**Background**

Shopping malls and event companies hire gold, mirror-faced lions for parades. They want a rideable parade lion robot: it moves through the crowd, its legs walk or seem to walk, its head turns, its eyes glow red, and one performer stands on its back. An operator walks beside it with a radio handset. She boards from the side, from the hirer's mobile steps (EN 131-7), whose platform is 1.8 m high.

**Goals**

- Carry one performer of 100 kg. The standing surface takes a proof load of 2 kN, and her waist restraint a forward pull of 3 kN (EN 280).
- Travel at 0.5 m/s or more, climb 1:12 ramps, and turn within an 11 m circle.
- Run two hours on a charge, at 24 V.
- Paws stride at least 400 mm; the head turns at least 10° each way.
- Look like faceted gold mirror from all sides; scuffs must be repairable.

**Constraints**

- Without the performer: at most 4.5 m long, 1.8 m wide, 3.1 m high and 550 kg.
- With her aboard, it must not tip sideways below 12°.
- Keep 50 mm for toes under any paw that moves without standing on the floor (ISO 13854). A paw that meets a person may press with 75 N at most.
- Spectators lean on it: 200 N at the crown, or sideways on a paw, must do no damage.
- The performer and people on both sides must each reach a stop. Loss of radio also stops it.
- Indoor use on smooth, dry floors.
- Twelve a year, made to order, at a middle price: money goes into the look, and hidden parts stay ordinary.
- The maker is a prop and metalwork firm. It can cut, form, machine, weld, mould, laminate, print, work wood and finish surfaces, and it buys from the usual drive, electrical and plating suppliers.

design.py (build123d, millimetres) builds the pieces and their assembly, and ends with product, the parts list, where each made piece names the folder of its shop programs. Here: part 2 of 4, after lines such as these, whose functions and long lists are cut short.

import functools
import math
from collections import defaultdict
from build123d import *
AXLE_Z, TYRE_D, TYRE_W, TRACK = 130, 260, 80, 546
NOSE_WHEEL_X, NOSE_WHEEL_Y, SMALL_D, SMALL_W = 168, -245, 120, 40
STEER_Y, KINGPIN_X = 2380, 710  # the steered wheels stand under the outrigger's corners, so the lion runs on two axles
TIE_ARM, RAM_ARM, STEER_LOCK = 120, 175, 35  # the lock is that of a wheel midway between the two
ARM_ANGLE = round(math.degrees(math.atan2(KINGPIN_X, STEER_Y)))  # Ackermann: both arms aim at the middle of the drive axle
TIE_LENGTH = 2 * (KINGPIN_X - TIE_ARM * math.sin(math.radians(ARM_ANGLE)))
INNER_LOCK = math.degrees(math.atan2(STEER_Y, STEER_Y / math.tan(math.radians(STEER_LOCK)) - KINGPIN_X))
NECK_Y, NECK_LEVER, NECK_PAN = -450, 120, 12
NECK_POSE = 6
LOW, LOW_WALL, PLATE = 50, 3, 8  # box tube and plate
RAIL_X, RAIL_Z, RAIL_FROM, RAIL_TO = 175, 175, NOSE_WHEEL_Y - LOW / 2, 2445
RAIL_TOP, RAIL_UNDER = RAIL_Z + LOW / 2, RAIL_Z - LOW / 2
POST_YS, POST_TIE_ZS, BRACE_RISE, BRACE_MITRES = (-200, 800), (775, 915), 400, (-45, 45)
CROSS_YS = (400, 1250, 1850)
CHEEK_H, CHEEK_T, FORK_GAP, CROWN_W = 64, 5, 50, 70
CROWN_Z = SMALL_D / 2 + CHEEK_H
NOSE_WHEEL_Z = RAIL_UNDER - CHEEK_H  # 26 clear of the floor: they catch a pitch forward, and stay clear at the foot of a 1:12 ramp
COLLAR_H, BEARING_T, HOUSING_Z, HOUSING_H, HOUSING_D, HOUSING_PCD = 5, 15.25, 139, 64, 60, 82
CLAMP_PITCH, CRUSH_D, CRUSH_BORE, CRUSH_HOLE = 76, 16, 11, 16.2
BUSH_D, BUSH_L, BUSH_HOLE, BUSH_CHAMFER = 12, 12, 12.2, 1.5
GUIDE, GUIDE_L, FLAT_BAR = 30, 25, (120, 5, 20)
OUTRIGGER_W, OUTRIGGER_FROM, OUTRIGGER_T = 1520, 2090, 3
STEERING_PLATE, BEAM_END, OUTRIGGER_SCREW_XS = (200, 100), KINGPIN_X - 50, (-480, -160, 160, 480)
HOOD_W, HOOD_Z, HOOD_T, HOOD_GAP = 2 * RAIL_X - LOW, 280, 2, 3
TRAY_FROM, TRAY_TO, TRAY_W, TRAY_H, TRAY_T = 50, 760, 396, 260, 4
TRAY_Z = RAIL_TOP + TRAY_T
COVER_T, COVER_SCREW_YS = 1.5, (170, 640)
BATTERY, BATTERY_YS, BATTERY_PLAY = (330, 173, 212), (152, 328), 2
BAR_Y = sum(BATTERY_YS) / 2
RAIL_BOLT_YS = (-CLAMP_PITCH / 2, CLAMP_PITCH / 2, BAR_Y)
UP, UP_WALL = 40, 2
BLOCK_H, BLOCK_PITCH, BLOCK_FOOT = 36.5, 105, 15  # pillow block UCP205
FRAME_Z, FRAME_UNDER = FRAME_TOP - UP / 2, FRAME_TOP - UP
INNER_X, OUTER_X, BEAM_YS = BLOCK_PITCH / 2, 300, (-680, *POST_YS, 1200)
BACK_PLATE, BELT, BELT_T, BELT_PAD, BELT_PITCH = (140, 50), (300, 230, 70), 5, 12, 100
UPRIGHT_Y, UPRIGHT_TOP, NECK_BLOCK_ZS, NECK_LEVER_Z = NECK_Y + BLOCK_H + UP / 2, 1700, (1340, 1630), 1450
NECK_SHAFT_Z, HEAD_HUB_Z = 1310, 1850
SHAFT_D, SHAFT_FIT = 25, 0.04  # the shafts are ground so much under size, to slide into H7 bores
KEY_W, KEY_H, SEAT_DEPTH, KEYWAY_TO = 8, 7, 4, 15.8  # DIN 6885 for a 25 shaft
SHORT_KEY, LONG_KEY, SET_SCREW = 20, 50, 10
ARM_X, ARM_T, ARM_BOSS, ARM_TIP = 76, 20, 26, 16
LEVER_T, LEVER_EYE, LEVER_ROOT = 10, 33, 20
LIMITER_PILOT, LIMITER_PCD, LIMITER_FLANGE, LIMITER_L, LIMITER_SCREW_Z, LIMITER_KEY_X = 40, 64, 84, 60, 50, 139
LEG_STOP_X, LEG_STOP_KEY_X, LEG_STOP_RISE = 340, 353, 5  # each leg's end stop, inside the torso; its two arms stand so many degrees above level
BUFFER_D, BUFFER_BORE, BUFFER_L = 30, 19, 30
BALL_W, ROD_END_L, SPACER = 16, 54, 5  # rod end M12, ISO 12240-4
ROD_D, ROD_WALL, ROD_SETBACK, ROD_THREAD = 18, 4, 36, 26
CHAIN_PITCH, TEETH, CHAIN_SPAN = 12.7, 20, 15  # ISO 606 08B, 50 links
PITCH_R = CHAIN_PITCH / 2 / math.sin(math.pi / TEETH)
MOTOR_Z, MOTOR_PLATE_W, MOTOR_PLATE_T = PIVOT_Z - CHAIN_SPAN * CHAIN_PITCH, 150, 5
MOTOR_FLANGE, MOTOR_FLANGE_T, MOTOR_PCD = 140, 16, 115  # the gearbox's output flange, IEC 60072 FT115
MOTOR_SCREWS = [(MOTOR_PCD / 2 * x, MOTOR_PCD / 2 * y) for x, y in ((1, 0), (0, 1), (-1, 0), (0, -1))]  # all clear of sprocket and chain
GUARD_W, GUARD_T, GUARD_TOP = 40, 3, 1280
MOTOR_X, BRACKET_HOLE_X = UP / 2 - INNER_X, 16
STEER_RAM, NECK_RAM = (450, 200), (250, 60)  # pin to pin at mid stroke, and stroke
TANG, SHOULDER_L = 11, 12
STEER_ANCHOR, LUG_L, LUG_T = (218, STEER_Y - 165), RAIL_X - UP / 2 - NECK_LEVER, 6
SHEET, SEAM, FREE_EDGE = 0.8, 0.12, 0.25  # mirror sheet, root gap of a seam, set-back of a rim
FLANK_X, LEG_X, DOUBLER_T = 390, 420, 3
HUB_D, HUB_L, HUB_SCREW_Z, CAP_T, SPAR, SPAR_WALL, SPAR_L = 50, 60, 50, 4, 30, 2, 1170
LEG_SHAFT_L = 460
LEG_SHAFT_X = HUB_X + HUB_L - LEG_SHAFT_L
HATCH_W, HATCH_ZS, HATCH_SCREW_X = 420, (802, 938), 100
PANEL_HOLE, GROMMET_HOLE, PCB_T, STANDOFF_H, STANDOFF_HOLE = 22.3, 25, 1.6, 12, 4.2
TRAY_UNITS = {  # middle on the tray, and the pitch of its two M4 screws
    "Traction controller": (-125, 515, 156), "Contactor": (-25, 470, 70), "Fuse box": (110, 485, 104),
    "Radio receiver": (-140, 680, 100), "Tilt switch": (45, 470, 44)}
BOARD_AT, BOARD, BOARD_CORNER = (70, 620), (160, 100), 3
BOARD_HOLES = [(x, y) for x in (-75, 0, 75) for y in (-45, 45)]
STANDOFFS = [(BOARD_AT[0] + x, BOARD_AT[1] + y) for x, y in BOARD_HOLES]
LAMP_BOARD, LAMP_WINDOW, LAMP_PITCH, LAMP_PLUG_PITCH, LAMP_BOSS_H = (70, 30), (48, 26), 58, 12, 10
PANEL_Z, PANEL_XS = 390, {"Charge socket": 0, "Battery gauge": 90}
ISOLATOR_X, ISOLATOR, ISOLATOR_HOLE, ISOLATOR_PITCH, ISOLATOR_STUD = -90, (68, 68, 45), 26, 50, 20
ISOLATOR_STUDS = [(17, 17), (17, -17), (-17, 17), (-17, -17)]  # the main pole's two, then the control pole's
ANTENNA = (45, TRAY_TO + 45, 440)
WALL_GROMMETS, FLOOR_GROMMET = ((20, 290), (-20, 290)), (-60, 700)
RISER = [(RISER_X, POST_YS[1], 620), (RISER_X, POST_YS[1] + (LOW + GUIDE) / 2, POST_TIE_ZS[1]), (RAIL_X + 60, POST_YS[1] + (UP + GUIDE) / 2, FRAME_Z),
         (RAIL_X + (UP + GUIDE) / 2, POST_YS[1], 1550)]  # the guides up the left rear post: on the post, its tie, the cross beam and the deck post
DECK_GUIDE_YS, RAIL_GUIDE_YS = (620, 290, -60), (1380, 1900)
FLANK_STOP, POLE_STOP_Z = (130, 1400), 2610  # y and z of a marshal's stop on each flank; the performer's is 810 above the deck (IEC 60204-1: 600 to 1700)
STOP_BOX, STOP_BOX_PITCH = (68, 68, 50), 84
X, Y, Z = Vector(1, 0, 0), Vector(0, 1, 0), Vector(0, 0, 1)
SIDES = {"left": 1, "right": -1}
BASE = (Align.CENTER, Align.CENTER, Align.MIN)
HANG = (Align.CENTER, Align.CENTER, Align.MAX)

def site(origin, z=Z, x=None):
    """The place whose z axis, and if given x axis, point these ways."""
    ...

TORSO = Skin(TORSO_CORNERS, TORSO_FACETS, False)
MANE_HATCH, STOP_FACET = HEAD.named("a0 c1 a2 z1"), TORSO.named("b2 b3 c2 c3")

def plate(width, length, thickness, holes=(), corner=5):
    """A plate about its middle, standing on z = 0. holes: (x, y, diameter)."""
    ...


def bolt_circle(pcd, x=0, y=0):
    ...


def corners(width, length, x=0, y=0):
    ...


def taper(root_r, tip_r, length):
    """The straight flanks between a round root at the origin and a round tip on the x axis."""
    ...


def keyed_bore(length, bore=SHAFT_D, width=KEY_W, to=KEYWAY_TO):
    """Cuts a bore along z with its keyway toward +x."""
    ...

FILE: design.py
# ================================================================ folded sheet
def folded(path, width, thickness, holes=()):
    """A strip along y, centred, whose middle line follows path (x, z); bends have one thickness of inside radius. holes: (point, axis, diameter)."""
    with BuildPart() as part:
        with BuildSketch(Plane.XZ):
            with BuildLine():
                FilletPolyline(*path, radius=1.5 * thickness)
            trace(line_width=thickness)
        extrude(amount=width / 2, both=True)
        for point, axis, d in holes:
            with Locations(site(point, axis)):
                Cylinder(d / 2, 2 * thickness, mode=Mode.SUBTRACT)
    return part.part


def tray_sheet():
    """Floor and end walls of the battery box. Its x is the lion's y, and its y the lion's -x."""
    t, low = TRAY_T, TRAY_T / 2
    path = [(TRAY_FROM + low, TRAY_H), (TRAY_FROM + low, low), (TRAY_TO - low, low), (TRAY_TO - low, TRAY_H)]
    floor = [*((x, y + side * pitch / 2, 4) for x, y, pitch in TRAY_UNITS.values() for side in (-1, 1)), *((x, y, STANDOFF_HOLE) for x, y in STANDOFFS),
             (RAIL_X, BAR_Y, 11), (-RAIL_X, BAR_Y, 11), (*FLOOR_GROMMET, GROMMET_HOLE)]
    wall = [*((x, PANEL_Z, PANEL_HOLE) for x in PANEL_XS.values()), *((x, z, GROMMET_HOLE) for x, z in WALL_GROMMETS), *((x, 250, 9) for x in (-130, -110, -90, 90, 110, 130)),
            (ISOLATOR_X, PANEL_Z, ISOLATOR_HOLE), *((x, z, 6.6) for x, z in corners(ISOLATOR_PITCH, ISOLATOR_PITCH, ISOLATOR_X, PANEL_Z))]
    return path, TRAY_W, t, [((y, -x, low), Z, d) for x, y, d in floor] + [((TRAY_TO - low, -x, z - RAIL_TOP), X, d) for x, z, d in wall]


def cover_sheet():
    """Lid and sides of the battery box, with a row of vents over the batteries."""
    x, top, middle = RAIL_X + LOW / 2 + COVER_T / 2, RAIL_TOP + TRAY_H + 1 + COVER_T / 2, (TRAY_FROM + TRAY_TO) / 2
    path = [(-x, RAIL_Z - 15), (-x, top), (x, top), (x, RAIL_Z - 15)]
    holes = [((side * x, y - middle, z), X, d) for side in (-1, 1) for y, z, d in [*((y, RAIL_Z, 6.6) for y in COVER_SCREW_YS), *((200 + 40 * k, top - 40, 9) for k in range(11))]]
    return path, TRAY_TO - TRAY_FROM, COVER_T, holes


def outrigger_sheet():
    """The board over the rear axle and its linkage; both flanges stand on the rails. Its x is the lion's y."""
    a, b, top = OUTRIGGER_FROM + OUTRIGGER_T / 2, RAIL_TO - OUTRIGGER_T / 2, RAIL_TOP + LOW + OUTRIGGER_T / 2
    return [(a, RAIL_TOP), (a, top), (b, top), (b, RAIL_TOP)], OUTRIGGER_W, OUTRIGGER_T, [((STEER_Y, -x, top), Z, 8) for x in OUTRIGGER_SCREW_XS]


def hood_sheet():
    """Covers the transaxle. It is held by the nose and the front posts and ends short of the battery box, so the chassis can flex. Its x is the lion's y."""
    top = HOOD_Z - HOOD_T / 2
    return [(NOSE_WHEEL_Y, RAIL_TOP), (NOSE_WHEEL_Y, top), (TRAY_FROM - HOOD_GAP, top)], HOOD_W, HOOD_T, []


def hatch_sheet():
    """The belly between the posts. Its x is the lion's y."""
    ends = (POST_YS[0] + LOW / 2 + SHEET / 2, POST_YS[1] - LOW / 2 - SHEET / 2)
    path = [(ends[0], POST_TIE_ZS[0] - 15), *zip(ends, HATCH_ZS), (ends[1], POST_TIE_ZS[1] - 15)]
    return path, HATCH_W, SHEET, [((y, side * HATCH_SCREW_X, z), X, 6.6) for y, z in zip(ends, POST_TIE_ZS) for side in (-1, 1)]


def guard_strip():
    """A hoop of flat bar round both runs of the chain, on the motor plate's edges. Its x is the lion's y."""
    x = (MOTOR_PLATE_W + GUARD_T) / 2
    return [(-x, GUARD_TOP - MOTOR_Z), (-x, -x), (x, -x), (x, GUARD_TOP - MOTOR_Z)], GUARD_W, GUARD_T, []


def make_chain_guard():
    return folded(*guard_strip())


def make_battery_tray():
    return folded(*tray_sheet())


def make_battery_cover():
    return folded(*cover_sheet())


def make_outrigger():
    return folded(*outrigger_sheet())


def make_axle_hood():
    return folded(*hood_sheet())


def make_belly_hatch():
    return folded(*hatch_sheet())


# ================================================================ turned pieces
def turned(profile):
    """A solid of revolution about z from (radius, z) points."""
    with BuildPart() as part:
        with BuildSketch(Plane.XZ):
            Polygon(*profile, align=None)
        revolve(axis=Axis.Z)
    return part.part


CRANK_END, SPROCKET_KEY_X = ARM_X + ARM_T + 2, 14  # from the lion's middle, where the chain runs
KEYSEATS = {  # the middle of each keyseat along its shaft, its length, and the side (+x or -x) on which it lies
    "leg": [(LIMITER_KEY_X - LEG_SHAFT_X, LONG_KEY, 1), (LEG_STOP_KEY_X - LEG_SHAFT_X, LONG_KEY, 1), (LEG_SHAFT_L - HUB_L / 2, LONG_KEY, 1)],
    "crank": [(CRANK_END - ARM_X - ARM_T / 2, SHORT_KEY, -1), (CRANK_END + SPROCKET_KEY_X, SHORT_KEY, 1), (CRANK_END + ARM_X + ARM_T / 2, SHORT_KEY, 1)],
    "neck": [(NECK_LEVER_Z - NECK_SHAFT_Z, LONG_KEY, 1), (HEAD_HUB_Z + LONG_KEY / 2 - NECK_SHAFT_Z, LONG_KEY, 1)]}
SHAFT_LS = {"leg": LEG_SHAFT_L, "crank": 2 * CRANK_END, "neck": HEAD_HUB_Z + HUB_L - NECK_SHAFT_Z}
END_THREAD, NECK_LEAD_IN = 30, 3


def shaft(kind):
    r, length = (SHAFT_D - SHAFT_FIT) / 2, SHAFT_LS[kind]
    with BuildPart() as part:
        Cylinder(r, length, align=BASE)
        chamfer(part.edges().sort_by(Axis.Z)[0], 1)
        chamfer(part.edges().sort_by(Axis.Z)[-1], NECK_LEAD_IN if kind == "neck" else 1)
        for z, key, side in KEYSEATS[kind]:
            with BuildSketch(Plane((side * (SHAFT_D / 2 - SEAT_DEPTH), 0, z), x_dir=Z, z_dir=X * side)):
                SlotOverall(key, KEY_W)
            extrude(amount=KEY_H, mode=Mode.SUBTRACT)
        if kind != "crank":
            with Locations((0, 0, length)):
                Cylinder(5, END_THREAD, align=HANG, mode=Mode.SUBTRACT)
                Cylinder(4.25, END_THREAD + 5, align=HANG, mode=Mode.SUBTRACT)
    return part.part


def make_leg_shaft():
    return shaft("leg")


def make_crankshaft():
    return shaft("crank")


def make_neck_shaft():
    return shaft("neck")


def make_hub():
    with BuildPart() as part:
        Cylinder(HUB_D / 2, HUB_L, align=BASE)
        Cylinder(SHAFT_D / 2, HUB_L, align=BASE, mode=Mode.SUBTRACT)
        chamfer(part.edges().filter_by(GeomType.CIRCLE), 1)
        add(keyed_bore(HUB_L), mode=Mode.SUBTRACT)
        with Locations(site((0, 0, HUB_SCREW_Z), -Y)):
            Cylinder(4, HUB_D, align=BASE, mode=Mode.SUBTRACT)
    return part.part


SLEEVE_CHAMFER = 0.3


def sleeve(outside, bore, length, edge=SLEEVE_CHAMFER):
    with BuildPart() as part:
        Cylinder(outside / 2, length, align=BASE)
        chamfer(part.edges().filter_by(GeomType.CIRCLE), edge)
        Cylinder(bore / 2, length, align=BASE, mode=Mode.SUBTRACT)
    return part.part


def make_spacer():
    return sleeve(17, 12.2, SPACER)


def make_thread_bush():
    """Stands in a tube's wall, which is too thin for M6; its weld fills the chamfer and is dressed flush."""
    return sleeve(BUSH_D, 6, BUSH_L, BUSH_CHAMFER)


BOSS_D, BOSS_THREAD, BOSS_L = 20, 22, FLANK_X - SHEET / 2 - DOUBLER_T - OUTER_X - UP / 2


def make_skin_boss():
    """Stands on the outer rail and takes one of the torso's M8 screws."""
    with BuildPart() as boss:
        add(sleeve(BOSS_D, 6.8, BOSS_L))
        with Locations((0, 0, BOSS_L)):
            Cylinder(4, BOSS_THREAD, align=HANG, mode=Mode.SUBTRACT)
    return boss.part


def make_leg_buffer():
    """Polyurethane tube, 90 Shore A, stretched over a skin boss."""
    with BuildPart() as buffer:
        with BuildSketch():
            Circle(BUFFER_D / 2)
            Circle(BUFFER_BORE / 2, mode=Mode.SUBTRACT)
        extrude(amount=BUFFER_L / 2, both=True)
    return buffer.part


KINGPIN_SEAT, KINGPIN_L = 71, 98  # from the crown's top to the end of the bearing seats, and to the tip
KINGPIN_PROFILE = [(10, 1 - PLATE), (10, 0), (15, 0), (15, COLLAR_H), (10, COLLAR_H), (10, KINGPIN_SEAT - 1), (9, KINGPIN_SEAT), (6.5, KINGPIN_SEAT),
                   (6.5, KINGPIN_SEAT + 4), (8, KINGPIN_SEAT + 5.5), (8, KINGPIN_L - 1.5), (6.5, KINGPIN_L)]


def make_kingpin():
    """Seats for two 30204 bearings, and M16 for the nut that sets their play."""
    return turned([(0, 1 - PLATE), *KINGPIN_PROFILE, (0, KINGPIN_L)])


CUP_D, HOUSING_RIM, HOUSING_BORE = 46.95, 98, 41  # the cups, 47 across, are pressed in
CUP_SEAT = CROWN_Z + PLATE + COLLAR_H + BEARING_T - HOUSING_Z
HOUSING_FLANGE = (RAIL_TOP - PLATE - 12 - HOUSING_Z, RAIL_TOP - PLATE - HOUSING_Z)


def make_kingpin_housing():
    """Takes the cups of two 30204 bearings; its flange bears under the steering plate."""
    r, rim, cup, way, (a, b), h = HOUSING_D / 2, HOUSING_RIM / 2, CUP_D / 2, HOUSING_BORE / 2, HOUSING_FLANGE, HOUSING_H
    outside = [(r - 1, 0), (r, 1), (r, a), (rim, a), (rim, b), (r, b), (r, h - 1), (r - 1, h)]
    inside = [(cup + 0.5, h), (cup, h - 0.5), (cup, h - CUP_SEAT), (way, h - CUP_SEAT), (way, CUP_SEAT), (cup, CUP_SEAT), (cup, 0.5), (cup + 0.5, 0)]
    with BuildPart() as housing:
        add(turned(outside + inside))
        with Locations(*((x, y, a) for x, y in bolt_circle(HOUSING_PCD))):
            Cylinder(4, b - a, align=BASE, mode=Mode.SUBTRACT)
    return housing.part


# ================================================================ boards
def make_control_board():
    return plate(*BOARD, PCB_T, [(x, y, 3.2) for x, y in BOARD_HOLES], BOARD_CORNER)


def make_lamp_board():
    return plate(*LAMP_BOARD, PCB_T, [(side * LAMP_PITCH / 2, 0, 3.2) for side in (-1, 1)], BOARD_CORNER)


# ================================================================ bought parts
HEX = {6: (10, 5.2), 8: (13, 6.8), 10: (16, 8.4), 12: (18, 10.8), 16: (24, 14.8)}  # across flats, and a nut's height
PITCH = {3: 0.5, 4: 0.7, 5: 0.8, 6: 1, 8: 1.25, 10: 1.5, 12: 1.75, 16: 2}
WASHERS = {6: (6.4, 12, 1.6), 8: (8.4, 16, 1.6), 10: (10.5, 20, 2), 16: (17, 30, 3)}


def make_fastener(standard):
    """A screw, nut or washer by its name in the standard."""
    kind, size = standard.split()
    d, length = (float(v) for v in (size.lstrip("M") + "x0").split("x")[:2])
    with BuildPart() as part:
        if kind in ("ISO4017", "ISO4032", "ISO4035", "ISO7040"):
            flats, height = HEX[d]
            with BuildSketch():
                RegularPolygon(flats / 2, 6, major_radius=False)
            extrude(amount={"ISO4017": 0.625 * d, "ISO4035": d / 2}.get(kind, height))
            if kind == "ISO7040":
                Cylinder(0.45 * flats, height + 0.3 * d, align=BASE)
            if kind != "ISO4017":
                Cylinder(d / 2, 2 * d, align=BASE, mode=Mode.SUBTRACT)
        elif kind == "ISO7089":
            bore, outside, thickness = WASHERS[d]
            add(turned([(bore / 2, 0), (outside / 2, 0), (outside / 2, thickness), (bore / 2, thickness)]))
        elif kind == "STANDOFF":
            add(turned([(1.5, 0), (2.1, 0), (2.1, length), (1.5, length)]))
        elif kind not in ("ISO4026", "ROD"):
            head, height = {"ISO4762": ({4: 7, 6: 10, 8: 13, 10: 16}.get(d), d), "ISO7380": (1.75 * d, 0.55 * d)}.get(kind, (1.9 * d, 0.8 * d))
            Cylinder(head / 2, height, align=BASE)
            fillet(part.edges().sort_by(Axis.Z)[-1], height * (0.1 if kind == "ISO4762" else 0.7))
            with BuildSketch(Plane.XY.offset(height)):
                RegularPolygon(0.3 * d, 6, major_radius=False)
            extrude(amount=-height / 2, mode=Mode.SUBTRACT)
        if kind in ("ISO4017", "ISO4762", "ISO7380", "ISO7045", "TAPPING", "ISO4026", "ROD"):
            Cylinder(d / 2, length, align=HANG)
    return part.part


def make_key(width, height, length):
    """DIN 6885 A, lying along x on z = 0."""
    with BuildPart() as key:
        with BuildSketch():
            SlotOverall(length, width)
        extrude(amount=height)
    return key.part


def make_shoulder_screw():
    """ISO 7379; the origin is the shoulder's foot."""
    with BuildPart() as part:
        add(turned([(0, -16), (5, -16), (5, 0), (6, 0), (6, SHOULDER_L), (9, SHOULDER_L), (9, SHOULDER_L + 9), (0, SHOULDER_L + 9)]))
        with BuildSketch(Plane.XY.offset(SHOULDER_L + 9)):
            RegularPolygon(3, 6, major_radius=False)
        extrude(amount=-5, mode=Mode.SUBTRACT)
    return part.part


def make_pillow_block():
    """The shaft runs along z, and the foot lies toward -y."""
    with BuildPart() as block:
        with BuildSketch():
            Circle(35)
            Polygon((-42, BLOCK_FOOT - BLOCK_H), (42, BLOCK_FOOT - BLOCK_H), (33, 11), (-33, 11), align=None)
        extrude(amount=12, both=True)
        with BuildSketch(Plane((0, -BLOCK_H, 0), x_dir=X, z_dir=Y)):
            RectangleRounded(140, 38, 6)
            with GridLocations(BLOCK_PITCH, 0, 2, 1):
                SlotOverall(19, 13, mode=Mode.SUBTRACT)
        extrude(amount=BLOCK_FOOT)
        with Locations(site((0, 34, 0), Y)):
            Cylinder(3.5, 10, align=BASE)
        Cylinder(17.2, 24, mode=Mode.SUBTRACT)
        Cylinder(20.03, 10.06, mode=Mode.SUBTRACT)
    return block.part


def make_pillow_block_ring():
    with BuildPart() as part:
        add(turned([(12.5, -14.3), (16.9, -14.3), (16.9, -5), (20, -5), (20, 5), (16.9, 5), (16.9, 19.8), (12.5, 19.8)]))
        with Locations(site((0, 0, 15.7), Y)):
            Cylinder(3, 20, align=BASE, mode=Mode.SUBTRACT)
    return part.part


def make_taper_cone():
    """30204; its back face is z = 0."""
    return turned([(10, 0), (17, 0), (17, 3.25), (21.95, 3.25), (19.25, 14), (10, 14)])


def make_taper_cup():
    return turned([(22, 3.25), (23.5, 3.25), (23.5, BEARING_T), (19, BEARING_T)])


def make_rod_end():
    """The eye lies about z, and the M12 shank points to +x."""
    with BuildPart() as end:
        Cylinder(16, 12)
        with Locations(site((0, 0, 0), X)):
            Cylinder(6, ROD_END_L, align=BASE)
        Sphere(11.15, mode=Mode.SUBTRACT)
    return end.part


def make_rod_end_ball():
    with BuildPart() as ball:
        Sphere(11.1)
        Box(30, 30, BALL_W, mode=Mode.INTERSECT)
        Cylinder(6.02, BALL_W, mode=Mode.SUBTRACT)
    return ball.part


def make_sprocket(bore, key, keyway_to, hub_from, phase=0):
    """The hub's set screw stands over the keyway, toward +x."""
    with BuildPart() as part:
        with BuildSketch():
            Circle(PITCH_R + 3)
            with PolarLocations(PITCH_R + 4, TEETH, phase):
                SlotCenterToCenter(8, 8.9, mode=Mode.SUBTRACT)
        extrude(amount=3.6, both=True)
        with Locations((0, 0, hub_from)):
            Cylinder(ARM_BOSS, 24 - hub_from, align=BASE)
            add(keyed_bore(50, bore, key, keyway_to), mode=Mode.SUBTRACT)
        with Locations(site((0, 0, 16), X)):
            Cylinder(4, ARM_BOSS, align=BASE, mode=Mode.SUBTRACT)
    return part.part


def make_chain():
    """Round the crankshaft at the origin and the gearmotor toward -x."""
    span = CHAIN_SPAN * CHAIN_PITCH
    arc = [(PITCH_R * math.sin(2 * math.pi * k / TEETH), PITCH_R * math.cos(2 * math.pi * k / TEETH)) for k in range(TEETH // 2 + 1)]
    rollers = [*arc, *((-span - x, y) for x, y in arc), *((-k * CHAIN_PITCH, side * PITCH_R) for k in range(1, CHAIN_SPAN) for side in (-1, 1))]
    with BuildPart() as chain:
        with BuildSketch(Plane.XY.offset(3.9), Plane.XY.offset(-7.4)):
            with Locations((-span / 2, 0)):
                SlotCenterToCenter(span, 2 * PITCH_R + 11.8)
                SlotCenterToCenter(span, 2 * PITCH_R - 11.8, mode=Mode.SUBTRACT)
        extrude(amount=3.5)
        with Locations(*rollers):
            Cylinder(4.25, 7.8)
    return chain.part


def make_leg_limiter():
    pilot, flange = LIMITER_PILOT / 2, LIMITER_FLANGE / 2
    with BuildPart() as limiter:
        add(turned([(0, 0), (pilot, 0), (pilot, LEVER_T), (flange, LEVER_T), (flange, 20), (37, 20), (37, 28), (32, 28), (32, 34), (35, 34), (35, 42),
                    (ARM_BOSS, 42), (ARM_BOSS, LIMITER_L), (0, LIMITER_L)]))
        add(keyed_bore(LIMITER_L), mode=Mode.SUBTRACT)
        with Locations(*((x, y, LEVER_T) for x, y in bolt_circle(LIMITER_PCD))):
            Cylinder(3, 9, align=BASE, mode=Mode.SUBTRACT)
        with Locations(site((0, 0, LIMITER_SCREW_Z), X)):
            Cylinder(4, ARM_BOSS, align=BASE, mode=Mode.SUBTRACT)
    return limiter.part


MOTOR_AXIS = (-40, -MOTOR_FLANGE_T - 42)  # x and z


def make_gearmotor():
    """Size 040 worm gearbox with the face of its flange on z = 0, the worm below the output (-x) and the motor toward -y."""
    with BuildPart() as case:
        with BuildSketch(Plane.XY.offset(-MOTOR_FLANGE_T)):
            with Locations((-10.5, 0)):
                RectangleRounded(121, 100, 10)
        extrude(amount=-71)
        Cylinder(MOTOR_FLANGE / 2, MOTOR_FLANGE_T, align=HANG)
        with Locations(site((MOTOR_AXIS[0], -50, MOTOR_AXIS[1]), -Y)):
            add(turned([(0, 0), (25, 0), (25, 14), (40, 14), (40, 165), (30, 175), (0, 175)]))
        with Locations(*MOTOR_SCREWS):
            Cylinder(4, MOTOR_FLANGE_T + 2, align=HANG, mode=Mode.SUBTRACT)
        add(turned([(0, 0), (9.03, 0), (9.03, -19.97), (20.03, -19.97), (20.03, -50.03), (0, -50.03)]), mode=Mode.SUBTRACT)
    return case.part


def make_gearmotor_shaft():
    with BuildPart() as part:
        add(turned([(0, 24 - MOTOR_X), (9, 24 - MOTOR_X), (9, -20), (20, -20), (20, -50), (0, -50)]))
        with BuildSketch(Plane((5.5, 0, 6 - MOTOR_X), x_dir=Z, z_dir=X)):
            SlotOverall(32, 6)
        extrude(amount=6, mode=Mode.SUBTRACT)
    return part.part


def make_actuator(length, stroke):
    """The anchor pin stands at the origin, and the ram runs out along +x."""
    mouth = length - stroke / 2 - 45
    with BuildPart() as case:
        with BuildSketch():
            with Locations((15, 0)):
                SlotCenterToCenter(30, 24)
            Circle(6.05, mode=Mode.SUBTRACT)
        extrude(amount=TANG / 2, both=True)
        with BuildSketch(Plane.YZ.offset(30)):
            with Locations((0, 22)):
                SlotCenterToCenter(44, 42, rotation=90)
        extrude(amount=45)
        with Locations(site((75, 0, 0), X)):
            Cylinder(16, mouth - 75, align=BASE)
            add(turned([(0, 5), (13.03, 5), (13.03, 20 + stroke), (10.03, 20 + stroke), (10.03, length), (0, length)]), mode=Mode.SUBTRACT)
        with Locations(site((75, 0, 44), X)):
            Cylinder(20, 90, align=BASE)
    return case.part


def make_actuator_ram(length, stroke):
    """At mid stroke, in the case's coordinates."""
    nut = 80 + stroke / 2
    with BuildPart() as ram:
        with BuildSketch():
            with Locations((length - 15, 0)):
                SlotCenterToCenter(30, 24)
            with Locations((length, 0)):
                Circle(6.05, mode=Mode.SUBTRACT)
        extrude(amount=TANG / 2, both=True)
        with Locations(site((0, 0, 0), X)):
            add(turned([(0, nut), (13, nut), (13, nut + 15), (10, nut + 15), (10, length - 30), (0, length - 30)]))
    return ram.part


WHEEL_SEAT, WHEEL_KEY, AXLE_END, AXLE_TIP = TRACK / 2 - 35, TRACK / 2 - 3, TRACK / 2 + 29, TRACK / 2 + 57


def make_transaxle():
    """The axle runs along x; motor and brake lie behind it. Two square pads bear under the rails."""
    with BuildPart() as case:
        with Locations(site((0, 0, 0), X)):
            Cylinder(19, 2 * WHEEL_SEAT - 30)
        with GridLocations(2 * RAIL_X, 0, 2, 1):
            Box(LOW, 56, 2 * (RAIL_UNDER - AXLE_Z))
        for x, width, grow in ((-25, 80, 0), (0, 6, 4), (24, 6, 4)):
            with BuildSketch(Plane.YZ.offset(x + 40)):
                Circle(64 + grow)
                Polygon(*taper(64 + grow, 54 + grow, 105), align=None)
                with Locations((105, 0)):
                    Circle(54 + grow)
            extrude(amount=width)
        with Locations(site((15, 105, 0), -X)):
            add(turned([(0, 0), (52, 0), (52, 125), (40, 125), (40, 158), (0, 158)]))
        with Locations(site((15, 0, 0), -X), site((95, 0, 0), X)):
            Cone(42, 19, 45, align=BASE)
        with Locations((-135, 135, -4)):
            Box(6, 70, 10, align=(Align.CENTER, Align.MIN, Align.CENTER))
        with Locations(site((0, 0, 0), X), site((0, 0, 0), -X)):
            add(turned([(0, 119.97), (17.03, 119.97), (17.03, 140.03), (15.03, 140.03), (15.03, TRACK), (0, TRACK)]), mode=Mode.SUBTRACT)
    return case.part


def make_half_shaft():
    """Along z from the lion's middle: 30 across, a wheel seat of 25 with its keyseat, and M16 for the wheel's nut."""
    seat = (SHAFT_D - SHAFT_FIT) / 2
    with BuildPart() as part:
        add(turned([(0, 120), (17, 120), (17, 140), (15, 140), (15, WHEEL_SEAT), (seat, WHEEL_SEAT), (seat, AXLE_END), (8, AXLE_END), (8, AXLE_TIP), (0, AXLE_TIP)]))
        with BuildSketch(Plane((SHAFT_D / 2 - SEAT_DEPTH, 0, WHEEL_KEY), x_dir=Z, z_dir=X)):
            SlotOverall(LONG_KEY, KEY_W)
        extrude(amount=KEY_H, mode=Mode.SUBTRACT)
    return part.part


def make_wheel_rim():
    with BuildPart() as rim:
        add(turned([(0, -35), (22, -35), (22, -4), (70, -4), (70, -32), (82, -32), (82, -28), (76, -28), (76, 28), (82, 28), (82, 32), (70, 32), (70, 4), (22, 4), (22, 30), (0, 30)]))
        with PolarLocations(46, 5):
            Cylinder(13, 10, mode=Mode.SUBTRACT)
        with Locations((0, 0, -35)):
            add(keyed_bore(70), mode=Mode.SUBTRACT)
    return rim.part


def make_tyre():
    r, w = TYRE_D / 2, TYRE_W / 2
    with BuildPart() as tyre:
        with BuildSketch(Plane.XZ) as section:
            Polygon((76, -28), (82, -28), (92, -w), (r, -w), (r, w), (92, w), (82, 28), (76, 28), align=None)
            fillet(section.vertices().group_by(Axis.X)[-1], 20)
        revolve(axis=Axis.Z)
        for side in (-1, 1):
            with Locations((0, 0, side * (w / 2 + 3))):
                with PolarLocations(r, 36, 2.5 * side):
                    Box(12, 5, w, mode=Mode.SUBTRACT)
    return tyre.part


def make_small_wheel():
    r, w = SMALL_D / 2, SMALL_W / 2
    half = [(14.03, 5.03), (10.03, 5.03), (10.03, w + 3), (20, w + 3), (20, 7), (44, 7), (44, w), (r, w)]
    with BuildPart() as wheel:
        with BuildSketch(Plane.XZ) as section:
            Polygon(*((x, -z) for x, z in half), *reversed(half), align=None)
            fillet(section.vertices().group_by(Axis.X)[-1], 9)
        revolve(axis=Axis.Z)
    return wheel.part


def make_wheel_sleeve():
    w = FORK_GAP / 2
    return turned([(6.1, -w), (10, -w), (10, -5), (14, -5), (14, 5), (10, 5), (10, w), (6.1, w)])


def make_battery():
    width, depth, height = BATTERY
    with BuildPart() as battery:
        Box(width, depth, height, align=BASE)
        fillet(battery.edges().filter_by(Axis.Z), 8)
        with GridLocations(width - 70, 0, 2, 1):
            Cylinder(9, height + 8, align=BASE)
    return battery.part


UNIT_CASES = {  # width, length and height, and the terminals on top
    "Traction controller": (100, 136, 45, [(-36, -52), (-12, -52), (-36, 52), (-12, 52), (25, 52), (25, 0)]),
    "Contactor": (55, 50, 65, [(-15, -12), (15, -12), (0, 14)]),
    "Fuse box": (70, 90, 30, [(10, -32), (10, 0), (22, 30), (0, 30), (-22, 0), (-22, -32), (-22, 30)]),
    "Radio receiver": (66, 80, 30, [(-20, -28), (0, -28), (20, -28), (-10, 28), (15, 28)]), "Tilt switch": (26, 26, 22, [(0, 0)])}
STUD_H = 10


def make_tray_unit(name):
    width, length, height, studs = UNIT_CASES[name]
    pitch = TRAY_UNITS[name][2]
    with BuildPart() as unit:
        add(plate(width, pitch + 12, 3, [(0, side * pitch / 2, 4.5) for side in (-1, 1)], 3))
        Box(width, length, height, align=BASE)
        with Locations(*studs):
            Cylinder(4.5, height + STUD_H, align=BASE)
    return unit.part


PANEL_DEPTH = 45
PANEL_HEADS = {"Stop button": [(14, 0), (14, 12), (20, 12), (20, 22), (14, 27)], "Charge socket": [(15, 0), (15, 5), (9.5, 5), (9.5, 1)],
               "Battery gauge": [(14.5, 0), (14.5, 11), (13, 12)]}


def make_panel_unit(name):
    """A device for a 22 mm hole; the panel's face is z = 0."""
    head = PANEL_HEADS[name]
    return turned([(0, -PANEL_DEPTH), (10, -PANEL_DEPTH), (10, -16), (11, -16), (11, 0), *head, (0, head[-1][1])])


def make_key_isolator():
    """Its flange bears behind the panel on z = 0; the key stands out through it, and four M8 studs point back."""
    with BuildPart() as switch:
        Box(*ISOLATOR, align=HANG)
        fillet(switch.edges().filter_by(Axis.Z), 5)
        Cylinder(ISOLATOR_HOLE / 2 - 0.5, 18, align=BASE)
        Box(22, 8, 45, align=BASE)
        with Locations(*ISOLATOR_STUDS):
            Cylinder(4, ISOLATOR[2] + ISOLATOR_STUD, align=HANG)
        with GridLocations(ISOLATOR_PITCH, ISOLATOR_PITCH, 2, 2):
            Cylinder(3, 14, align=HANG, mode=Mode.SUBTRACT)
    return switch.part


def make_stop_box():
    """Its back is z = 0, with the lugs along y. A collar stands round the mushroom, so that no hip or elbow works it."""
    width, length, height = STOP_BOX
    with BuildPart() as box:
        add(plate(30, STOP_BOX_PITCH + 12, 3, [(0, side * STOP_BOX_PITCH / 2, 4.5) for side in (-1, 1)], 3))
        add(plate(width, length, height, corner=6))
        with Locations((0, 0, height)):
            add(turned([(0, 0), *PANEL_HEADS["Stop button"], (0, 27)]))
            add(turned([(29, 0), (32, 0), (32, 28), (29, 28)]))
    return box.part


def make_antenna():
    """A whip on an M12 foot, whose flange stands on z = 0."""
    return turned([(0, -12), (6, -12), (6, 0), (11, 0), (11, 14), (5, 24), (3, 170), (0, 170)])


def make_panel_nut():
    with BuildPart() as nut:
        with BuildSketch():
            RegularPolygon(14, 6, major_radius=False)
            Circle(11, mode=Mode.SUBTRACT)
        extrude(amount=6)
    return nut.part

def make_grommet():
    r = GROMMET_HOLE / 2
    return turned([(r - 3, -2), (r + 1, -2), (r + 1, 0), (r, 0), (r, TRAY_T), (r + 3, TRAY_T), (r + 3, TRAY_T + 2), (r - 3, TRAY_T + 2)])


def make_park_switch():
    """The sensing face is z = 0."""
    return turned([(0, 0), (6, 0), (6, -45), (4, -50), (0, -50)])


COUPLING_UNDER, COUPLING_OVER = 20, 45


def make_neck_coupling():
    """A panel socket with its plug in it; the flange stands on z = 0."""
    return turned([(0, -COUPLING_UNDER), (6, -COUPLING_UNDER), (6, 0), (8.5, 0), (8.5, 4), (7.25, 4), (7.25, 32), (4, COUPLING_OVER), (0, COUPLING_OVER)])


def make_waist_belt():
    """Closed round the performer toward -y; the back of its stiff pad is y = 0."""
    width, depth, height = BELT
    with BuildPart() as belt:
        with BuildSketch():
            with Locations((0, -depth / 2 - BELT_T)):
                SlotOverall(width, depth)
                SlotOverall(width - 2 * BELT_T, depth - 2 * BELT_T, mode=Mode.SUBTRACT)
            RectangleRounded(BACK_PLATE[0], BELT_PAD, 3, align=(Align.CENTER, Align.MAX))
            with Locations((0, -depth - BELT_T)):
                RectangleRounded(60, 16, 4)
        extrude(amount=height / 2, both=True)
        with Locations(*(site((side * BELT_PITCH / 2, 0, 0), -Y) for side in (-1, 1))):
            Cylinder(3, BELT_PAD - 1, align=BASE, mode=Mode.SUBTRACT)
    return belt.part


# ================================================================ where everything goes, and in which order
places, bodies, joins = defaultdict(list), defaultdict(list, frame=[]), []
joints, loops, cables, drives = [], [], [], []
NECK = Pos(0, NECK_Y, 0) * Rot(0, 0, NECK_POSE)


def at(place, *point):
    return (place * Pos(*point)).position


def heading(place, way):
    return at(place, *way) - place.position


def lay(start, way, up=Z):
    """The place of a tube that runs this way from start."""
    return site(start, up, way)


def put(piece, place, body="frame"):
    places[piece].append(place)
    copy = f"{piece}-{len(places[piece])}"
    bodies[body].append(copy)
    return copy


def join(kind, copy, *others):
    joins.extend([copy, other, kind] for other in others)


def hinge(name, on, moves, point, axis, **more):
    joints.append({"name": name, "type": "hinge", "on": on, "moves": moves, "at": tuple(Vector(point)), "axis": tuple(axis), **more})


class Bench(list):
    """Steps of assembly."""

    def step(self, copies, way=Z, travel=150, path=None):
        copies = [copies] if isinstance(copies, str) else copies
        how = {"path": [tuple(move) for move in path]} if path else {"from": tuple(Vector(way).normalized()), "travel": travel}
        self.append({"put": copies, **(how if self else {})})
        return copies

    def fit(self, piece, place, way=Z, body="frame", travel=150, path=None):
        return self.step(put(piece, place, body), way, travel, path)[0]

    def weld(self, piece, place, way, *onto, body="frame", travel=150):
        copy = self.fit(piece, place, way, body, travel)
        join("weld", copy, *onto)
        return copy

    def drive_in(self, piece, seats, out, body="frame", path=None):
        """Screws, nuts or washers on faces that look this way."""
        length = float((piece.split()[-1].split("x") + ["0"])[1])
        return self.step([put(piece, site(seat, out), body) for seat in seats], out, length + 25, path)

    def bolt(self, piece, seats, out, grip, body="frame", washer=False):
        """Through bolts with lock nuts."""
        size, seats = piece.split()[-1].split("x")[0], [Vector(seat) for seat in seats]
        if washer:
            self.drive_in(f"Washer {size}", seats, out, body)
        self.drive_in(piece, [seat + out * (WASHERS[int(size[1:])][2] if washer else 0) for seat in seats], out, body)
        self.drive_in(f"Lock nut {size}", [seat - out * grip for seat in seats], -out, body)

    def sleeves(self, piece, origins, way, tube):
        for copy in self.step([put(piece, site(origin, way)) for origin in origins], way, 80):
            join("weld", copy, tube)

    def bushes(self, mouths, out, tube):
        self.sleeves("Thread bush", [Vector(mouth) - out * BUSH_L for mouth in mouths], out, tube)

    def guide(self, middle, way, out, onto):
        """The cables run this way through it, on a face that looks out."""
        self.weld("Cable guide", lay(Vector(middle) - way * GUIDE_L / 2, way, out), out, onto, travel=60)

    def take(self, name, group, way=Z, travel=150, path=None):
        """What was built aside comes in as one."""
        self.append({"group": name, "steps": list(group)})
        self.step(f"@{name}", way, travel, path)


def small_fork(bench, centre, crowns, body):
    """crowns: what the cheek on the right and the one on the left are welded under."""
    for side, crown in zip((-1, 1), crowns):
        bench.weld("Fork cheek", site(centre + X * side * (FORK_GAP + CHEEK_T) / 2, X, Z), -Z, crown, body=body)


def small_wheel(bench, centre, side, body, name):
    bench.step([put("Small wheel", site(centre, X), name), put("Small wheel sleeve", site(centre, X), body)], -Z)
    bench.bolt("Hex bolt M12x80", [centre + X * side * (FORK_GAP / 2 + CHEEK_T)], X * side, FORK_GAP + 2 * CHEEK_T, body)
    hinge(name, body, name, centre, X)


def panel_unit(bench, name, point, out, thickness):
    bench.fit(name, site(point, out), out, travel=80)
    bench.fit("Panel nut", site(Vector(point) - out * thickness, -out), -out, travel=50)


def flank_stop(side):
    """Where the stop button stands on the flank's outer face."""
    out = TORSO.normal(STOP_FACET, side)
    return site(at(TORSO.place(STOP_FACET, side), *TORSO.pierce(STOP_FACET, *FLANK_STOP), 0) + out * SHEET / 2, out)


def build_chassis(bench):
    """MIG welded in a jig, then painted gold."""
    inside, span = RAIL_X - LOW / 2, lambda y, z, holes: lay((-inside, y, z), X, X.cross(holes))
    nose = bench.fit("Cross tube", span(NOSE_WHEEL_Y, RAIL_Z, -Z))
    rails = {s: bench.weld("Chassis rail", lay((s * RAIL_X, RAIL_FROM, RAIL_Z), Y, Z * -s), Z, nose) for s in (1, -1)}
    cross = [bench.weld("Cross tube", span(y, RAIL_Z, -Z), Z, *rails.values()) for y in CROSS_YS]
    posts = {}
    for s, rail in rails.items():
        bench.sleeves("Rail sleeve", [(s * RAIL_X, y, RAIL_Z) for y in RAIL_BOLT_YS], Z, rail)
        bench.bushes([(s * (RAIL_X + LOW / 2), y, RAIL_Z) for y in COVER_SCREW_YS], X * s, rail)
        bench.weld("Tube cap", site((s * RAIL_X, RAIL_TO, RAIL_Z), Y, X), Y, rail)
        small_fork(bench, Vector(s * NOSE_WHEEL_X, NOSE_WHEEL_Y, NOSE_WHEEL_Z), (nose, rail)[::s], "frame")
        for y in POST_YS:
            posts[s, y] = bench.weld("Post", lay((s * RAIL_X, y, RAIL_TOP), Z, Y), Z, rail)
            bench.weld("Post flange", Pos(s * RAIL_X, y, FRAME_UNDER - 2 * PLATE), Z, posts[s, y])
        bench.weld("Post brace", lay((s * RAIL_X, POST_YS[1] + LOW / 2, RAIL_TOP + BRACE_RISE), Y - Z, X), Y + Z, rail, posts[s, POST_YS[1]])
    for y, z, inward, bar_z, bar_xs in zip(POST_YS, POST_TIE_ZS, (Y, -Y), (785, 930), ((-135, 0, 135), (-135, 20))):
        tie = bench.weld("Cross tube", span(y, z, inward), Y, posts[1, y], posts[-1, y])
        bench.bushes([Vector(k * HATCH_SCREW_X, y, z) + inward * LOW / 2 for k in (-1, 1)], inward, tie)
        for x in bar_xs:
            bench.weld("Flat bar", site(Vector(x, y, bar_z) - inward * LOW / 2, -inward, Z.cross(-inward)), -inward, tie)
    bench.guide(RISER[0], Z, -X, posts[1, POST_YS[1]])
    bench.guide(RISER[1], Z, Y, tie)
    bench.guide((FLOOR_GROMMET[0], CROSS_YS[0], RAIL_UNDER - GUIDE / 2), Y, -Z, cross[0])
    for y in RAIL_GUIDE_YS:
        bench.guide((RAIL_X, y, RAIL_TOP + GUIDE / 2), Y, Z, rails[1])
    beam = bench.weld("Rear beam", lay((-BEAM_END, STEER_Y, RAIL_TOP + LOW / 2), X, -Y), Z, *rails.values())
    bench.bushes([(x, STEER_Y, RAIL_TOP + LOW) for x in OUTRIGGER_SCREW_XS], Z, beam)
    for s in (1, -1):
        bench.weld("Tube cap", site((s * BEAM_END, STEER_Y, RAIL_TOP + LOW / 2), X * s, Y), X * s, beam)
        bench.weld("Steering plate", site((s * (KINGPIN_X - (STEERING_PLATE[0] - STEERING_PLATE[1]) / 2), STEER_Y, RAIL_TOP - PLATE), Z, X * s), -Z, beam)
    bench.weld("Actuator lug", site((*STEER_ANCHOR, RAIL_UNDER - LUG_T), Z, -X), -Z, rails[1])
    tray = bench.weld("Battery tray", site((0, 0, RAIL_TOP), Z, Y), Z, *rails.values())
    bench.weld("Axle hood", site((0, 0, 0), Z, Y), -Y, nose, *(posts[s, POST_YS[0]] for s in rails), travel=400)
    bench.weld("Sensor bracket", site(Vector(ANTENNA) - Y * BRACKET_HOLE_X - Z * 3, Z, Y), Y, tray, travel=60)
    sides = [(Vector(s * BATTERY[0] / 2, y, TRAY_Z), X * s) for s in (1, -1) for y in BATTERY_YS]
    for foot, out in sides + [(Vector(0, y + s * BATTERY[1] / 2, TRAY_Z), Y * s) for s, y in zip((-1, 1), BATTERY_YS)]:
        bench.weld("Flat bar", site(foot + out * BATTERY_PLAY, Z, out.cross(Z)), Z, tray, travel=300)
    return tray


def build_traction(bench):
    """800 W at 2800 rpm through 64:1 gives 44 rpm, which is 0.6 m/s, and 148 N m; at the controller's 90 A, 300 N m."""
    case = put("Transaxle", Pos(0, 0, AXLE_Z))
    axles = {name: site((0, 0, AXLE_Z), X * s, Z) for name, s in SIDES.items()}
    shafts = {name: put("Transaxle half shaft", axle, f"{name} wheel") for name, axle in axles.items()}
    bench.step([case, *shafts.values()], -Z)
    under = 2 * AXLE_Z - RAIL_UNDER - PLATE
    for name, s in SIDES.items():
        body, axle, out = f"{name} wheel", axles[name], X * s
        bench.fit("Axle strap", Pos(s * RAIL_X, 0, under), -Z)
        bench.bolt("Cap screw M10x120", [(s * RAIL_X, k * CLAMP_PITCH / 2, RAIL_TOP) for k in (-1, 1)], Z, RAIL_TOP - under, washer=True)
        key(bench, axle, (WHEEL_KEY, LONG_KEY, 1), body)
        rim, tyre = (put(piece, axle * Pos(0, 0, TRACK / 2), body) for piece in ("Wheel rim", "Tyre"))
        bench.step([rim, tyre], out)
        bench.drive_in("Washer M16", [at(axle, 0, 0, AXLE_END + 1)], out, body)
        bench.drive_in("Lock nut M16", [at(axle, 0, 0, AXLE_END + 1 + WASHERS[16][2])], out, body)
        hinge(body, "frame", body, (s * TRACK / 2, 0, AXLE_Z), X)
        # One motor and its one brake work both wheels through the differential; each wheel has half of the torque while both grip.
        drives.append({"joint": body, "by": [case, shafts[name]], "rated": 74, "peak": 150, "speed": 262, "brake": True,
                       "with": next(f"{other} wheel" for other in SIDES if other != name)})
        small_wheel(bench, Vector(s * NOSE_WHEEL_X, NOSE_WHEEL_Y, NOSE_WHEEL_Z), s, "frame", f"{name} nose wheel")


def rod(tube, a, b, pin, body, ends_on):
    """A tube with a rod end and a jam nut at each end; each ball belongs to the link that it is bolted to."""
    aside, way = Bench(), (b - a).normalized()
    setback = ((b - a).length - round((b - a).length - 2 * ROD_SETBACK, 1)) / 2
    aside.fit(tube, site(a + way * setback, way), body=body)
    for point, inward, link in ((a, way, ends_on[0]), (b, -way, ends_on[1])):
        aside.fit("Jam nut M12", site(point + inward * setback, -inward, pin.cross(inward)), -inward, body, 30)
        aside.step([put("Rod end", site(point, pin, inward), body), put("Rod end ball", site(point, pin, inward), link)], -inward, 60)
    return aside


def actuator(bench, name, sizes, anchor, eye, link, arm_t, pivot, swing, path, hung=False):
    """Lies on the link's arm, and on its anchor or hung under it, by two shoulder screws with jam nuts. The points are under its eyes."""
    length, stroke = sizes
    way, fitted = (eye - anchor).normalized(), (eye - anchor).length
    place = site(anchor + Z * SHOULDER_L / 2, Z, way)
    case, ram = put(f"{name.capitalize()} actuator", place, f"{name} actuator"), put(f"{name.capitalize()} ram", place * Pos(fitted - length, 0, 0), f"{name} ram")
    bench.step([case, ram], path=path)
    anchor_screw = (anchor + Z * SHOULDER_L, -Z) if hung else (anchor, Z)
    for foot, up, thickness, body in ((*anchor_screw, LUG_T, "frame"), (eye, Z, arm_t, link)):
        bench.fit("Shoulder screw", site(foot, up), up, body)
        bench.drive_in("Jam nut M10", [foot - up * thickness], -up, body)
    hinge(f"{name} anchor", "frame", f"{name} actuator", anchor, Z, range=[-15, 15])
    ends = sorted((pivot + (eye - pivot).rotate(Axis.Z, angle) - anchor).length - fitted for angle in swing)
    joints.append({"name": f"{name} stroke", "type": "slide", "on": f"{name} actuator", "moves": f"{name} ram", "at": tuple(at(place, length / 2, 0, 0)), "axis": tuple(way),
                   "range": [math.trunc(10 * end) / 10 for end in ends]})
    loops.append({"between": [f"{name} ram", link], "at": tuple(eye + Z * SHOULDER_L / 2), "axis": tuple(Z)})
    # It has no brake, but its screw locks itself; 1000 N is the board's current limit, and 30 mm/s its speed without load
    drives.append({"joint": f"{name} stroke", "by": [case, ram], "rated": 1000, "peak": 1000, "speed": 30, "brake": True})
    return place


def steering_locks():
    """The outer wheel's angle and the tie rod's slant when the inner wheel is at full lock."""
    ball = X * 2 * KINGPIN_X + (-Y * TIE_ARM).rotate(Axis.Z, -ARM_ANGLE - INNER_LOCK)  # from the outer kingpin
    opening = math.degrees(math.acos((TIE_ARM**2 + ball.length**2 - TIE_LENGTH**2) / (2 * TIE_ARM * ball.length)))
    other = (ball.normalized() * TIE_ARM).rotate(Axis.Z, -opening)
    return ARM_ANGLE + opening + ball.get_angle(X) - 90, (ball - other).get_angle(X)


def build_steering(bench):
    top, (outer, slant) = CROWN_Z + PLATE, steering_locks()
    arm = lambda s, radius, z: Vector(s * KINGPIN_X, STEER_Y, z) + (-Y * radius).rotate(Axis.Z, -s * ARM_ANGLE)
    ball, lock = {}, {1: [-round(INNER_LOCK, 1), round(outer, 1)], -1: [-round(outer, 1), round(INNER_LOCK, 1)]}
    for name, s in SIDES.items():
        body, axis = f"{name} knuckle", Pos(s * KINGPIN_X, STEER_Y, 0)
        housing = bench.fit("Kingpin housing", axis * Pos(0, 0, HOUSING_Z), -Z)
        bench.drive_in("Button screw M8x20", [(x, y, RAIL_TOP) for x, y in bolt_circle(HOUSING_PCD, s * KINGPIN_X, STEER_Y)], Z)
        backs = (top + COLLAR_H, 2 * HOUSING_Z + HOUSING_H - top - COLLAR_H)
        for z, inward in zip(backs, (Z, -Z)):
            place = site(at(axis, 0, 0, z), inward)
            cup, _ = bench.step([put("Kingpin bearing cup", place), put("Kingpin bearing cone", place, body)], -inward, 60)
            join("press", cup, housing)
        aside = Bench()
        crown = aside.fit("Knuckle plate", site(at(axis, 0, 0, CROWN_Z if s > 0 else top), Z * s, X * s), body=body)
        aside.weld("Kingpin", axis * Pos(0, 0, top), Z, crown, body=body)
        small_fork(aside, at(axis, 0, 0, SMALL_D / 2), (crown, crown), body)
        small_wheel(aside, at(axis, 0, 0, SMALL_D / 2), s, body, f"{name} rear wheel")
        bench.take(body, aside, -Z, 250)
        bench.drive_in("Washer M16", [at(axis, 0, 0, backs[1])], Z, body)
        bench.drive_in("Lock nut M16", [at(axis, 0, 0, backs[1] + WASHERS[16][2])], Z, body)
        hinge(f"{name} steering", "frame", body, at(axis, 0, 0, top), Z, range=lock[s])
        if s > 0:
            case = actuator(bench, "steering", STEER_RAM, Vector(*STEER_ANCHOR, top), arm(s, RAM_ARM, top), body, PLATE, axis.position, lock[s], [Y * -150, Z * -300], hung=True)
        bench.drive_in("Hex bolt M12x60", [arm(s, TIE_ARM, top)], Z, body)
        bench.fit("Spacer", site(arm(s, TIE_ARM, CROWN_Z), -Z), -Z, body)
        ball[body] = arm(s, TIE_ARM, CROWN_Z - SPACER - BALL_W / 2)
    bench.take("tie rod", rod("Tie rod", *ball.values(), Z, "tie rod", list(ball)), -Z)
    for body, point in ball.items():
        bench.drive_in("Lock nut M12", [point - Z * BALL_W / 2], -Z, body)
    hinge("tie rod", "left knuckle", "tie rod", ball["left knuckle"], Z, range=[-round(outer + slant, 1), round(INNER_LOCK + slant, 1)])
    loops.append({"between": ["tie rod", "right knuckle"], "at": tuple(ball["right knuckle"]), "axis": tuple(Z)})
    return case


def build_outrigger(bench):
    bench.fit("Outrigger", site((0, 0, 0), Z, Y))
    bench.drive_in("Button screw M6x16", [(x, STEER_Y, RAIL_TOP + LOW + OUTRIGGER_T) for x in OUTRIGGER_SCREW_XS], Z)


def build_electrics(bench, tray):
    for copy in bench.step([put("Standoff", Pos(x, y, RAIL_TOP)) for x, y in STANDOFFS], -Z, 20):
        join("press", copy, tray)
    bench.fit("Grommet", Pos(*FLOOR_GROMMET, RAIL_TOP))
    for x, z in WALL_GROMMETS:
        bench.fit("Grommet", site((x, TRAY_TO - TRAY_T, z), Y), Y)
    for name, (x, y, pitch) in TRAY_UNITS.items():
        bench.fit(name, Pos(x, y, TRAY_Z), travel=300)
        bench.drive_in("Cap screw M4x8", [(x, y + k * pitch / 2, TRAY_Z + 3) for k in (-1, 1)], Z)
    bench.fit("Control board", Pos(*BOARD_AT, RAIL_TOP + STANDOFF_H), travel=300)
    bench.drive_in("Pan screw M3x6", [(x, y, RAIL_TOP + STANDOFF_H + PCB_T) for x, y in STANDOFFS], Z)
    for name, x in PANEL_XS.items():
        panel_unit(bench, name, (x, TRAY_TO, PANEL_Z), Y, TRAY_T)
    bench.fit("Key isolator", site((ISOLATOR_X, TRAY_TO - TRAY_T, PANEL_Z), Y, X), path=[Y * -80, Z * 200])
    bench.drive_in("Button screw M6x16", [(x, TRAY_TO, z) for x, z in corners(ISOLATOR_PITCH, ISOLATOR_PITCH, ISOLATOR_X, PANEL_Z)], Y)
    bench.fit("Antenna", Pos(ANTENNA), travel=40)
    bench.fit("Sensor nut", site(Vector(ANTENNA) - Z * 3, -Z), -Z, travel=20)
    for y in BATTERY_YS:
        join("rests", bench.fit("Battery", Pos(0, y, TRAY_Z), travel=300), tray)  # and the bar clamps it down
    top = TRAY_Z + BATTERY[2]
    bench.fit("Battery bar", Pos(0, BAR_Y, top))
    bench.drive_in("Threaded rod M10x300", [(s * RAIL_X, BAR_Y, top + 20) for s in (1, -1)], Z)
    bench.drive_in("Lock nut M10", [(s * RAIL_X, BAR_Y, RAIL_UNDER) for s in (1, -1)], -Z)
    bench.drive_in("Lock nut M10", [(s * RAIL_X, BAR_Y, top + 5) for s in (1, -1)], Z)
    bench.fit("Battery cover", Pos(0, (TRAY_FROM + TRAY_TO) / 2, 0), travel=350)
    for s in (1, -1):
        bench.drive_in("Button screw M6x16", [(s * (RAIL_X + LOW / 2 + COVER_T), y, RAIL_Z) for y in COVER_SCREW_YS], X * s)
